# Carpenter's pincers, 160 mm

## Background
People who repair furniture, pallets and floors at home need to pull nails, tacks and staples out of wood, and now and then to nip a wire. They want small end cutting pincers that live in a tool roll and work without any setting up. This is a cheap tool, so cost matters at every step. We expect to sell 100,000 a year.

## Goals
- Take hold of a nail that stands 1 mm out of the wood.
- Lift the nail at least 12 mm in one bite, when the handles are tipped by 60 degrees.
- Turn a squeeze of 300 N, centred about 25 mm from the handle ends, into at least 750 N at the cutting edges.
- Cut medium hard wire of 1.8 mm, which takes about 2,300 N at the edges. One strong hand, 450 N, should be enough. Nothing may bend or crack.
- Open at least 20 mm at the edges, with a positive stop.
- Have edges at least 18 mm long, so that a wide staple comes out in one grip. Shut, they may show a gap of 0.1 mm at most.
- Turn freely, with no more than 0.2 mm of looseness in the joint in any direction and nothing to adjust.
- Give the hand a soft surface at least 80 mm long on each handle. Shut, the handles stay at least 18 mm apart where they are held.

## Constraints
- Overall length: 160 mm within 5%, the nominal size in ISO 9243. The tool must pass that standard's tests.
- The closed tool fits a tool roll slot 50 mm wide and 25 mm deep.
- Mass: 250 g at most.
- Use and storage are indoors and dry. The steel must resist light rust.
- No electrical insulation is required.
- Processes and suppliers are open.

---

## What the nail, the wire and the hand ask

Pulling needs a low bite and a head that rolls. Cutting sets the strength: 2,300 N at the edges is the worst load. Both depend on how the 160 mm is shared between jaw and handle.

## Where the pivot goes

With the hand 25 mm or so from the end, about 133 mm remains between edge and hand.

| Edge ahead of rivet | Edge force from 300 N | Squeeze to cut the wire | Angle for a 20 mm opening |
|---|---|---|---|
| 22 mm | 1,510 N | 460 N | 54° |
| **33.2 mm** | **900 N** | **760 N** | **35°** |
| 45 mm | 590 N | 1,170 N | 26° |

The long jaw misses the 750 N. The short one almost brings the wire within one hand's reach, but its eye, the space between edges and joint, shrinks from 21 mm to about 10 mm deep, and the handles must spread to about 140 mm. This is first a nail puller, so I took 33.2 mm, and the hardest wire needs two hands. One hand's 450 N would take a jaw shorter still than 22 mm, so before release the client must choose between two hands for this wire and that small eye with its wide-spread handles. The model still has the 33.2 mm jaw.

## A wide jaw on a thin joint

The edges are 21 mm long, while the joint is two plates of 6.3 mm at the rivet, lying face to face. Levers cut from 6 mm plate would have 6 mm edges. Cutting them from 21 mm bar would mill away 70% of the thickness at the joint. Forging puts the steel where it is needed.

Turned over, one half becomes the other, so one die shape serves all 200,000 halves a year. They differ only in the rivet hole. The die parts on the lap plane, with 5° of draft each way. Behind the joint each shank is cranked, so that both handles lie in one plane.

The steel is 42CrMo4, quenched and tempered to about 42 HRC before machining, with a yield of about 1,150 MPa. At 760 N the handle is worst 47 mm behind the rivet: 760 N × 53 mm = 40,300 N·mm. The section there is 8.4 × 7.7 mm, with I about 320 mm⁴ after draft and rounding, so the stress is 40,300 × 4.2 / 320 = 530 MPa.

The highest stress lies where the jaw steps down to the lap face. A 1.5 mm fillet runs along its foot. I estimate 890 MPa there, still to be tested. That is below the yield, but it returns with every cut, so the fatigue life must be worked out too, and the fillet enlarged if it falls short.

## Biting low and rolling out

The back of each jaw leaves the edge with a 4° forward lean. Shut, the edges lie only 0.1 mm behind the front of the head. On nails thicker than about 4.6 mm they are foremost. With the 55° bevel inside, the wedge is 59°. The edges butt on lands 0.3 mm wide, more than the joint's 0.07 mm of play, so they can't slip past each other.

The back then follows a 40 mm radius, and after that one of 11.5 mm. The first contact with the wood is less than 3 mm from the nail's centre, so leverage is greatest when the nail is tightest. At 60° of tilt the edges have risen 14.7 mm.

## A joint that can't be riveted tight

A plain rivet set hard swells in both holes and locks the tool. Set lightly, its play depends on each stroke of the riveter. A shoulder rivet builds the play into the parts:

- The front half turns on a journal of 9.43 × 6.42 mm. Its hole is 9.5 mm and its plate 6.3 mm, which leaves 0.07 mm on the diameter and 0.12 mm along the axis.
- The shoulder stands on the rear half, and the 6.9 mm tail is set to fill a 7 mm hole there.

At a flow stress of about 400 MPa the tail yields at 15 kN and the journal at 28 kN. Pressing the whole 11 mm head at once would take about 38 kN, so an orbital riveter forms it bit by bit, with a force between the two that trials must set.

Cutting loads the rivet with 760 + 2,300 = 3,060 N. In single shear at 7 mm that is 3,060 / 38.5 = 80 MPa. The heads stand 3 mm high and stay within the 21 mm width of the edges, so they don't make the tool thicker.

## Stopping the opening

At 41° the shoulder of each half meets the round wall of the other's step. The edges are then 2 × 33.2 × sin 20.5° = 23 mm apart. A chamfer keeps the shoulder off the fillet, so contact starts 1.8 mm above the lap face, on upright steel. On the fillet it would wedge the halves apart.

## Soft handles

A dip coat suits a shop with a dip line. Moulding over the steel means shutting a mould on a rough forging. I choose a separate sleeve of plasticised PVC, pushed on and glued: it stretches over the forging's scatter, and its shape is free. The wall is about 1.15 mm, growing to about 2 mm on the palm's side near the tip.

## Materials and processes

| Piece | Material | Process | What it asks of the shape |
|---|---|---|---|
| Half, rear half (1 each) | 42CrMo4 | Drop forge, quench and temper; mill lap face, seat, bevel and back; ream; induction harden edges to about 56 HRC; grind lands; blacken; grind jaw sides | Draft, rounded corners, 1.2 mm of stock on lap face and seat, 0.4 mm on the sides |
| Rivet (1) | C10C | Cold head, tumble, blacken, set | Soft steel, small radii at the steps |
| Grip (2) | Plasticised PVC | Injection mould | A tapered core, held at both ends; its tip support leaves a 2 mm vent |

No piece is bought finished. Glue and oil are bought in.

## Order of assembly

1. Lay the rear half down and cross the front half over it.
2. Push the rivet in from the front until its shoulder stands on the rear half.
3. Support its head and form the tail.
4. Glue the grips onto the dry, blackened handles. The vents let the air out.
5. Once the glue has set, oil the joint and the jaws.

## Check against the brief

| Target | Verdict |
|---|---|
| Nail 1 mm proud | Met: front of head to the back of the land is 0.4 mm |
| Lift 12 mm at 60° | Met: 14.7 mm |
| 750 N from 300 N | Met: 300 × 100 / 33.2 = 900 N |
| Cut 1.8 mm wire with 450 N | **Missed**: it takes 760 N, so two hands |
| Nothing bends or cracks | To be tested; the step's fillet is the place to watch |
| Opening 20 mm, with a stop | Met: 23 mm |
| Edges 18 mm long | Met: 21 mm |
| Edge gap 0.1 mm | Nominally none; to be tested against the light |
| Looseness 0.2 mm | 0.07 and 0.12 mm nominally; to be tested in production |
| Soft surface 80 mm | Met: 89 mm |
| Handles 18 mm apart | Met: 20 mm at the narrowest place between the grips |
| Length 160 mm ± 5% | Met: 160 mm |
| ISO 9243 tests | To be tested |
| Slot 50 × 25 mm | Met: 45 × 21 mm |
| Mass 250 g | Met: 216 g |
| Light rust | To be tested: the steel is blackened, but the ground jaw sides have only oil |
| Low cost | Not costed |

Weak spots I accept:

- The end play relies on the heading die holding the journal's length within 0.05 mm. That leaves 0.03 mm for the front half's milled thickness before the play passes 0.2 mm, so both tolerances must be settled with the makers.
- The two halves look alike and must be kept apart once reamed.
- Some places on the jaw have less than 1 mm of machining stock, so the forging must sit true.
- Grinding the jaw sides bright costs an extra operation and takes the blackening off them. If oil alone fails the rust test, the sides must be ground before blackening.
- The grip's core is slender, about 11 times as long as it is wide.

design.py (build123d, millimetres) builds the pieces and their assembly, and ends with product, the parts list, where each made piece names the folder of its shop programs. Its other words: bodies: what moves as one, the first standing still; joins: how the copies of a body hold; joints: a tree, each at 0 in the pose drawn; holds_by: the pair that keeps a setting, or hand, or load; stops: copies that meet at the end of a range; order: each copy with the way it comes from, and how far; show: about six seconds of the product at work; stands: false if it is held, hung or bolted down; set: formed after fitting; yearly: how many are made in a year; spec: the ratings, loads, sizes and flows of such a product.

FILE: design.py
"""Carpenter's pincers, 160 mm: two halves from one die on a shoulder rivet, with red grips."""

from functools import cache
from math import acos, atan2, cos, radians, sin, tan

from build123d import *


# A half has its hole on the z axis and its lap face on z = 0; the plate lies above, the jaw at -y, the handle at +y.
TIP_X, TIP_Y, TIP_T = 125.5, 17.5, 4.5  # the steel tapers inside the grip
# Outlines are circles (x, y, radius) joined by tangents, anticlockwise; a negative radius is a hollow.
LEVER = [
    (-21, -7.6, -6.2), (-32.4, -0.3, 2.9), (-10.3, -5.5, 25), (-21.5, -11.3, 12.6),  # the forged jaw: eye, tip, front, back
    (0, -20.5, -8.8), (-1.5, 1, 12.2), (24.5, -3.2, -12.8),  # neck, boss, crotch
    (54, -107.7, -120), (109, 54.2, 40), (TIP_X - 2.1, TIP_Y, 2.1), (110, -29.5, 50),  # the handle inside its grip
    (8.5, 18.4, 2.1), (-4.5, 19.5, -9.4), (-1.5, -0.3, 9.7),  # shoulder, its hollow, boss
]
DRAFT, EDGE_R = 5, 1.2

PLATE_T, HANDLE_T = 6, 8.2
CRANK_FROM, CRANK_TO, CRANK_R = 10, 34, 60  # the outer face falls to the handle
RAMP_FROM, RAMP_TO, RAMP_R = 13, 35, 10  # the inner face rises to it
LAP_STOCK, RUN_OUT = 1.2, 16  # left on the lap face by the die; the angle at which that face runs out into the ramp

EDGE_X, EDGE_LENGTH, LAND, BEVEL = -33.2, 21, 0.3, 55  # the edges butt on lands that are wider than the joint's play
BACK_LEAN, BACK = 4, [(40, 21), (11.5, 106)]  # the back that rolls on the wood: radius and angle of each arc from the edge
BEVEL_RUN, BACK_RUN = 8, 6  # both cuts run on into the open
SIDE_SLOPE, SIDE_STOCK, SIDE_R = 7, 0.4, 0.8  # the ground sides narrow the jaw from its edge to its back
ROOT = [(-15.5, -17.5, 10), (-15, -1, -6.3), (-31, 3, 9), (-34, -10, 16), (-22, -20, 13)]  # where the jaw rises from the plate
ROOT_SLOPE, ROOT_R = 35, 2
TERRACE_AT, TERRACE_R, TERRACE_SLOPE = (-16.5, -15), 7.8, 27
STEP_R, STEP_FILLET = 9.5, 1.5  # the terrace's milled foot, rounded against cracks
OPENING = 41  # until the wall of each step meets the other half's shoulder
STOP_AT = Vector(TERRACE_AT[0], -TERRACE_AT[1]).rotate(Axis.Z, -OPENING)  # where the other half's step then stands
STOP_CHAMFER, STOP_DEPTH = 1.8, 2.3  # keeps the shoulder off the step's fillet; the cut ends in the open

PANEL = [(11, 13.8, 2.8), (20, 41.3, 30), (41, 16, 2.5), (11, 16, 2.8)]  # its end lies under the grip
PANEL_DEPTH, PANEL_DRAFT, PANEL_R = 0.9, 8, 0.5
TERRACE_DIMPLE, LAP_DIMPLE, DIMPLE_D = (-12.7, -10.6, -PLATE_T), (7, 13.3, 0), 1.2

FRONT_HOLE_D, REAR_HOLE_D, MOUTH = 9.5, 7, 0.4  # reamed H7 and chamfered
JOINT_T, SEAT_STOCK, SEAT_SLOPE = 6.3, 1.2, 30  # from the lap face to a raised, milled seat under the rivet's head
PLAY, END_PLAY = 0.07, 0.12  # of the front half on the rivet's journal, whose shoulder stands on the rear half
JOURNAL_D, JOURNAL_LENGTH, TAIL_D = FRONT_HOLE_D - PLAY, JOINT_T + END_PLAY, REAR_HOLE_D - 0.1
HEAD_D, HEAD_FLAT, HEAD_H, HEAD_RIM, HEAD_R, NECK_R, CORNER_R = 13, 7, 3, 0.5, 0.6, 0.4, 0.2
SET_HEAD_D = 11

GRIP_FROM, GRIP_R, LIP_T, LIP_LENGTH = 37.5, 2.6, 0.6, 2
GRIP_WALL, GLUE = 1.2, 0.05
GRIP = [(30, 15.4, 5.1), *LEVER[7:10], (110, -28.7, 50)]  # the handle's outline, a little fuller toward the tip on the palm's side
VENT_D = 2  # left by the pin that holds the core's tip; it lets the air out as the grip goes on
DENT_AT, DENT_R, DENT_DEPTH = (40, 16), 8, 0.45  # where the grip sinks over the panel's end

MIDDLE = EDGE_LENGTH / 2
FAR = 150  # past every face of a half
WALLS, SLOPES, FLATS = (1, 15), (15, 60), (60, 90)  # kinds of face, by their angle to the z axis
ON_BASE = (Align.CENTER, Align.CENTER, Align.MIN)


def outline(circles, grow=0):
    """The face inside a row of circles and their common tangents."""
    lines = []
    for (x, y, r), (u, v, s) in zip(circles, circles[1:] + circles[:1]):
        a = atan2(v - y, u - x) - acos((r - s) / Vector(u - x, v - y).length)
        out = Vector(cos(a), sin(a))
        lines.append((Vector(x, y) + out * (r + grow), Vector(u, v) + out * (s + grow)))
    with BuildSketch() as face:
        with BuildLine():
            for ends, (after, _) in zip(lines, lines[1:] + lines[:1]):
                TangentArc(ends[1], after, tangent=Line(*ends) % 1)
        make_face()
    return face.sketch


def drafted(circles, angle=DRAFT, grow=0):
    """An outline on the parting, with draft to both sides."""
    with BuildPart() as prism:
        extrude(outline(circles, grow), MIDDLE + 1, taper=angle)
        mirror(about=Plane.XY)
    return prism.part


def between(part, *kinds):
    """The edges where two kinds of face meet."""
    angles = [(f, abs(f.normal_at().get_angle(Axis.Z.direction) - 90)) for f in part.faces()]
    rims = [{e for f, angle in angles if low < angle <= high for e in f.edges()} for low, high in kinds]
    return [e for e in part.edges() if all(e in rim for rim in rims)]


def handle_z(x):
    """Half the thickness of the handle's steel."""
    return (HANDLE_T + (TIP_T - HANDLE_T) * (x - RAMP_TO) / (TIP_X - RAMP_TO)) / 2


def slab(stock):
    """The lever seen from its edge, with stock on the lap face."""
    with BuildPart() as side:
        with BuildSketch(Plane.XZ):
            with BuildLine():
                FilletPolyline((-FAR, PLATE_T), (-FAR, -stock), (RAMP_FROM, -stock), (RAMP_TO, -handle_z(RAMP_TO)),
                               (FAR, -handle_z(FAR)), (FAR, handle_z(FAR)), (CRANK_TO, handle_z(CRANK_TO)), (CRANK_FROM, PLATE_T),
                               radius=[0, 0, RAMP_R, RAMP_R, 0, 0, CRANK_R, CRANK_R], close=True)
            make_face()
        extrude(amount=FAR, both=True)
    return side.part


def jaw_side(way):
    """The plane of the jaw's upper (1) or lower (-1) side."""
    return Plane((0, 0, way * MIDDLE), z_dir=(0, -tan(radians(SIDE_SLOPE)), way))


def side_edges(part):
    return [e for way in (1, -1) for e in part.faces().filter_by(jaw_side(way)).edges()]


def jaw_path(stock=0):
    """The jaw's line, with stock on the land: up the bevel from the eye, over the land, round the back and out at the neck."""
    land = Vector(EDGE_X + LAND - stock * tan(radians(BEVEL)), stock)
    at, heading = Vector(EDGE_X, 0), Vector(0, -1).rotate(Axis.Z, -BACK_LEAN)
    with BuildLine() as path:
        Polyline(land + Vector(0, -BEVEL_RUN).rotate(Axis.Z, BEVEL), land, at - heading * stock)
        if stock:
            Line(at - heading * stock, at)
        for radius, angle in BACK:
            arc = JernArc(at, heading, radius, angle)
            at, heading = arc @ 1, arc % 1
        Line(at, at + heading * BACK_RUN)
    return path.wire()


@cache
def panel():
    """The sunken panel on the inner face of the shank."""
    with BuildPart() as sunk:
        extrude(Pos(Z=-HANDLE_T / 2 - 0.1) * outline(PANEL), PLATE_T, taper=PANEL_DRAFT)
        add(Pos(Z=PANEL_DEPTH) * slab(0), mode=Mode.SUBTRACT)
        fillet([e for e in between(sunk.part, WALLS, FLATS) if e.center().Z > -HANDLE_T / 2], PANEL_R)
    return sunk.part


@cache
def forging():
    """A half as it leaves the trimming press."""
    body = drafted(LEVER)
    with BuildPart() as terrace:
        with Locations((*TERRACE_AT, -PLATE_T)):
            Cone(TERRACE_R, TERRACE_R + PLATE_T * tan(radians(TERRACE_SLOPE)), PLATE_T, align=ON_BASE)
        add(body, mode=Mode.INTERSECT)
        fillet(between(terrace.part, WALLS, SLOPES), EDGE_R)
        fillet(terrace.faces().sort_by(Axis.Z)[0].edges(), SIDE_R)
    with BuildPart() as lever:
        add(slab(LAP_STOCK))
        add(drafted(ROOT, ROOT_SLOPE))
        fillet([e for e in between(lever.part, SLOPES, FLATS) if abs(e.center().Z) < MIDDLE], ROOT_R)
        add(body, mode=Mode.INTERSECT)
        for way in (1, -1):
            split(bisect_by=jaw_side(way).offset(SIDE_STOCK), keep=Keep.BOTTOM)
        sides = side_edges(lever.part)
        fillet([e for e in between(lever.part, WALLS, SLOPES) + between(lever.part, WALLS, FLATS) if e not in sides], EDGE_R)
        fillet(side_edges(lever.part), SIDE_R)
        add(terrace.part)
        add(panel(), mode=Mode.SUBTRACT)
        with BuildSketch(Plane.XY.offset(PLATE_T)):
            Circle(HEAD_D / 2)
        extrude(amount=JOINT_T - PLATE_T + SEAT_STOCK, taper=SEAT_SLOPE)
        with Locations(TERRACE_DIMPLE):
            Cone(DIMPLE_D / 2, 0, DIMPLE_D / 2, align=ON_BASE, mode=Mode.SUBTRACT)
    return lever.part


@cache
def machined(hole_d):
    """A finished half; the two differ only in their holes."""
    with BuildPart() as lap:  # the room for the other half's plate
        with BuildSketch(Plane.XZ):
            with BuildLine():
                start, end = TERRACE_AT[0], RAMP_FROM + PLATE_T / tan(radians(RUN_OUT))
                FilletPolyline((start, -PLATE_T), (end, -PLATE_T), (RAMP_FROM, 0), (start, 0), radius=[0, 0, STEP_FILLET, 0], close=True)
            make_face()
        extrude(amount=FAR, both=True)
        with Locations(TERRACE_AT):
            Cylinder(STEP_R, FAR, mode=Mode.SUBTRACT)
        fillet(lap.edges().filter_by(GeomType.CIRCLE).filter_by(Plane.XY).group_by(Axis.Z)[-1], STEP_FILLET)
    with BuildPart() as half:
        add(forging())
        add(lap.part, mode=Mode.SUBTRACT)
        with BuildSketch():  # bevel, edge and back
            with BuildLine():
                path = jaw_path()
                add(path)
                heel, out = path @ 0, path @ 1
                Polyline(out, (out.X, -FAR), (-FAR, -FAR), (-FAR, FAR), (heel.X, FAR), heel)
            make_face()
        extrude(amount=EDGE_LENGTH, both=True, mode=Mode.SUBTRACT)
        for way in (1, -1):
            split(bisect_by=jaw_side(way), keep=Keep.BOTTOM)
        with Locations((0, 0, JOINT_T)):
            Cylinder(HEAD_D / 2, SEAT_STOCK, align=ON_BASE, mode=Mode.SUBTRACT)
        with Locations(Pos(Z=JOINT_T), Rot(X=180)):
            CounterSinkHole(hole_d / 2, hole_d / 2 + MOUTH, JOINT_T, 90)
        with Locations(STOP_AT):
            Cone(STEP_R + STOP_CHAMFER, STEP_R + STOP_CHAMFER - STOP_DEPTH, STOP_DEPTH, align=ON_BASE, mode=Mode.SUBTRACT)
        with Locations(LAP_DIMPLE):
            Cone(DIMPLE_D / 2, 0, DIMPLE_D / 2, align=ON_BASE, mode=Mode.SUBTRACT)
    return half.part


def make_half():
    return machined(FRONT_HOLE_D)


def make_rear_half():
    return machined(REAR_HOLE_D)


def headed(tail):
    """The rivet before it is set, with its shoulder on z = 0 and a tail of that length."""
    top = JOURNAL_LENGTH + HEAD_H
    with BuildPart() as rivet:
        with BuildSketch(Plane.XZ):
            with BuildLine():
                FilletPolyline((0, -tail), (TAIL_D / 2, -tail), (TAIL_D / 2, 0), (JOURNAL_D / 2, 0), (JOURNAL_D / 2, JOURNAL_LENGTH),
                               (HEAD_D / 2, JOURNAL_LENGTH), (HEAD_D / 2, JOURNAL_LENGTH + HEAD_RIM), (HEAD_FLAT / 2, top), (0, top),
                               radius=[0, 0, NECK_R, CORNER_R, NECK_R, 0, NECK_R, HEAD_R, 0], close=True)
            make_face()
        revolve(axis=Axis.Z)
    return rivet.part


def make_rivet():
    """As set: the tail fills the rear half's hole, and its head draws that half against the shoulder"""
    top = -JOINT_T - HEAD_H
    with BuildPart() as rivet:
        add(headed(JOINT_T))
        with BuildSketch(Plane.XZ):
            with BuildLine():
                FilletPolyline((0, -MOUTH), (REAR_HOLE_D / 2, -MOUTH), (REAR_HOLE_D / 2, -JOINT_T), (SET_HEAD_D / 2, -JOINT_T),
                               (SET_HEAD_D / 2, -JOINT_T - HEAD_RIM), (HEAD_FLAT / 2, top), (0, top),
                               radius=[0, 0, NECK_R, 0, NECK_R, HEAD_R, 0], close=True)
            make_face()
        revolve(axis=Axis.Z)
    return rivet.part


def handle(circles, grow, edge_r):
    """A handle of that outline behind the grip's mouth, grown all round."""
    with BuildPart() as bar:
        with BuildSketch(Plane.XZ):
            near, far = handle_z(GRIP_FROM) + grow, handle_z(FAR) + grow
            Polygon((GRIP_FROM, -near), (FAR, -far), (FAR, far), (GRIP_FROM, near), align=None)
        extrude(amount=FAR, both=True)
        add(drafted(circles, grow=grow), mode=Mode.INTERSECT)
        fillet(between(bar.part, WALLS, FLATS), edge_r)
    return bar.part


@cache
def bore():
    """The inside of a grip, with the vent running on past its tip."""
    with BuildPart() as room:
        add(handle(LEVER, GLUE, EDGE_R + GLUE))
        with Locations((TIP_X, TIP_Y)):
            Cylinder(VENT_D / 2, 4 * VENT_D, rotation=(0, 90, 0))
    return room.part


@cache
def sleeve():
    """The outside of a grip; it thins to a lip at its mouth."""
    with BuildPart() as grip:
        add(handle(GRIP, GRIP_WALL, GRIP_R))
        mouth = grip.faces().sort_by(Axis.X)[0]
        chamfer(mouth.edges(), GRIP_WALL - LIP_T, LIP_LENGTH, reference=mouth)
        with Locations((*DENT_AT, DENT_DEPTH - DENT_R - GRIP_WALL - handle_z(DENT_AT[0]))):
            Sphere(DENT_R, rotation=(90, 0, 0), mode=Mode.SUBTRACT)
    return grip.part


def make_grip():
    with BuildPart() as grip:
        add(sleeve())
        add(bore(), mode=Mode.SUBTRACT)
    return grip.part


if __name__ == "__main__":
    grip = make_grip()
    front, rear = Location((0, 0, MIDDLE + END_PLAY / 2)), Location((0, 0, MIDDLE), (180, 0, 0))
    assembly = Compound(children=[
        front * make_half(),  # Half-1
        rear * make_rear_half(),  # Rear half-1
        front * grip,  # Grip-1
        rear * grip,  # Grip-2
        Location((0, 0, MIDDLE)) * make_rivet(),  # Rivet-1
    ])

product = {
    "name": "Carpenter's pincers 160 mm",
    "yearly": 100000,
    "pieces": {
        # The forgings are quenched and tempered before they are milled, and only the edges are hardened after
        # The jaw's ground sides are bright
        "Half": {"folder": "half", "material": "alloy steel 42CrMo4", "finish": "blackened steel"},
        "Rear half": {"folder": "rear_half", "material": "alloy steel 42CrMo4", "finish": "blackened steel"},
        # The PVC is plasticised, so that it stretches over the forging's scatter
        "Grip": {"folder": "grip", "material": "PVC", "finish": "#962016 plastic"},
        "Rivet": {"folder": "rivet", "material": "cold-heading steel C10C", "finish": "blackened steel", "set": True},
    },
    "bodies": {"rear": ["Rear half-1", "Grip-2", "Rivet-1"], "front": ["Half-1", "Grip-1"]},
    "joins": [["Grip-1", "Half-1", "glue"], ["Grip-2", "Rear half-1", "glue"], ["Rivet-1", "Rear half-1", "stake"]],
    "joints": [{"name": "open", "type": "hinge", "on": "rear", "moves": "front", "at": [0, 0, MIDDLE], "axis": [0, 0, 1],
                "range": [0, OPENING], "holds_by": "hand"}],
    "stops": [{"joint": "open", "at": at, "between": ["Half-1", "Rear half-1"]} for at in (0, OPENING)],
    "order": [
        {"put": ["Rear half-1"]},
        {"put": ["Half-1"], "from": [0, 0, 1], "travel": 30},
        {"put": ["Rivet-1"], "from": [0, 0, 1], "travel": 30},
        # Polyurethane glue on the dry, blackened handles; head and joint are oiled once it has set
        {"put": ["Grip-1", "Grip-2"], "from": [1, 0, 0], "travel": 100},
    ],
    "show": [{"move": {"open": OPENING}, "seconds": 1.8}, {"move": {"open": 0}, "seconds": 1.6},
             {"move": {"open": OPENING / 2}, "seconds": 1.4}, {"move": {"open": 0}, "seconds": 1.2}],
    "stands": False,  # a hand tool
    "spec": {"size": [160, 45, EDGE_LENGTH], "grams": 216,
             "loads": [{"joint": "open", "newtons": 760}]},  # the squeeze that cuts medium hard wire of 1.8 mm
}
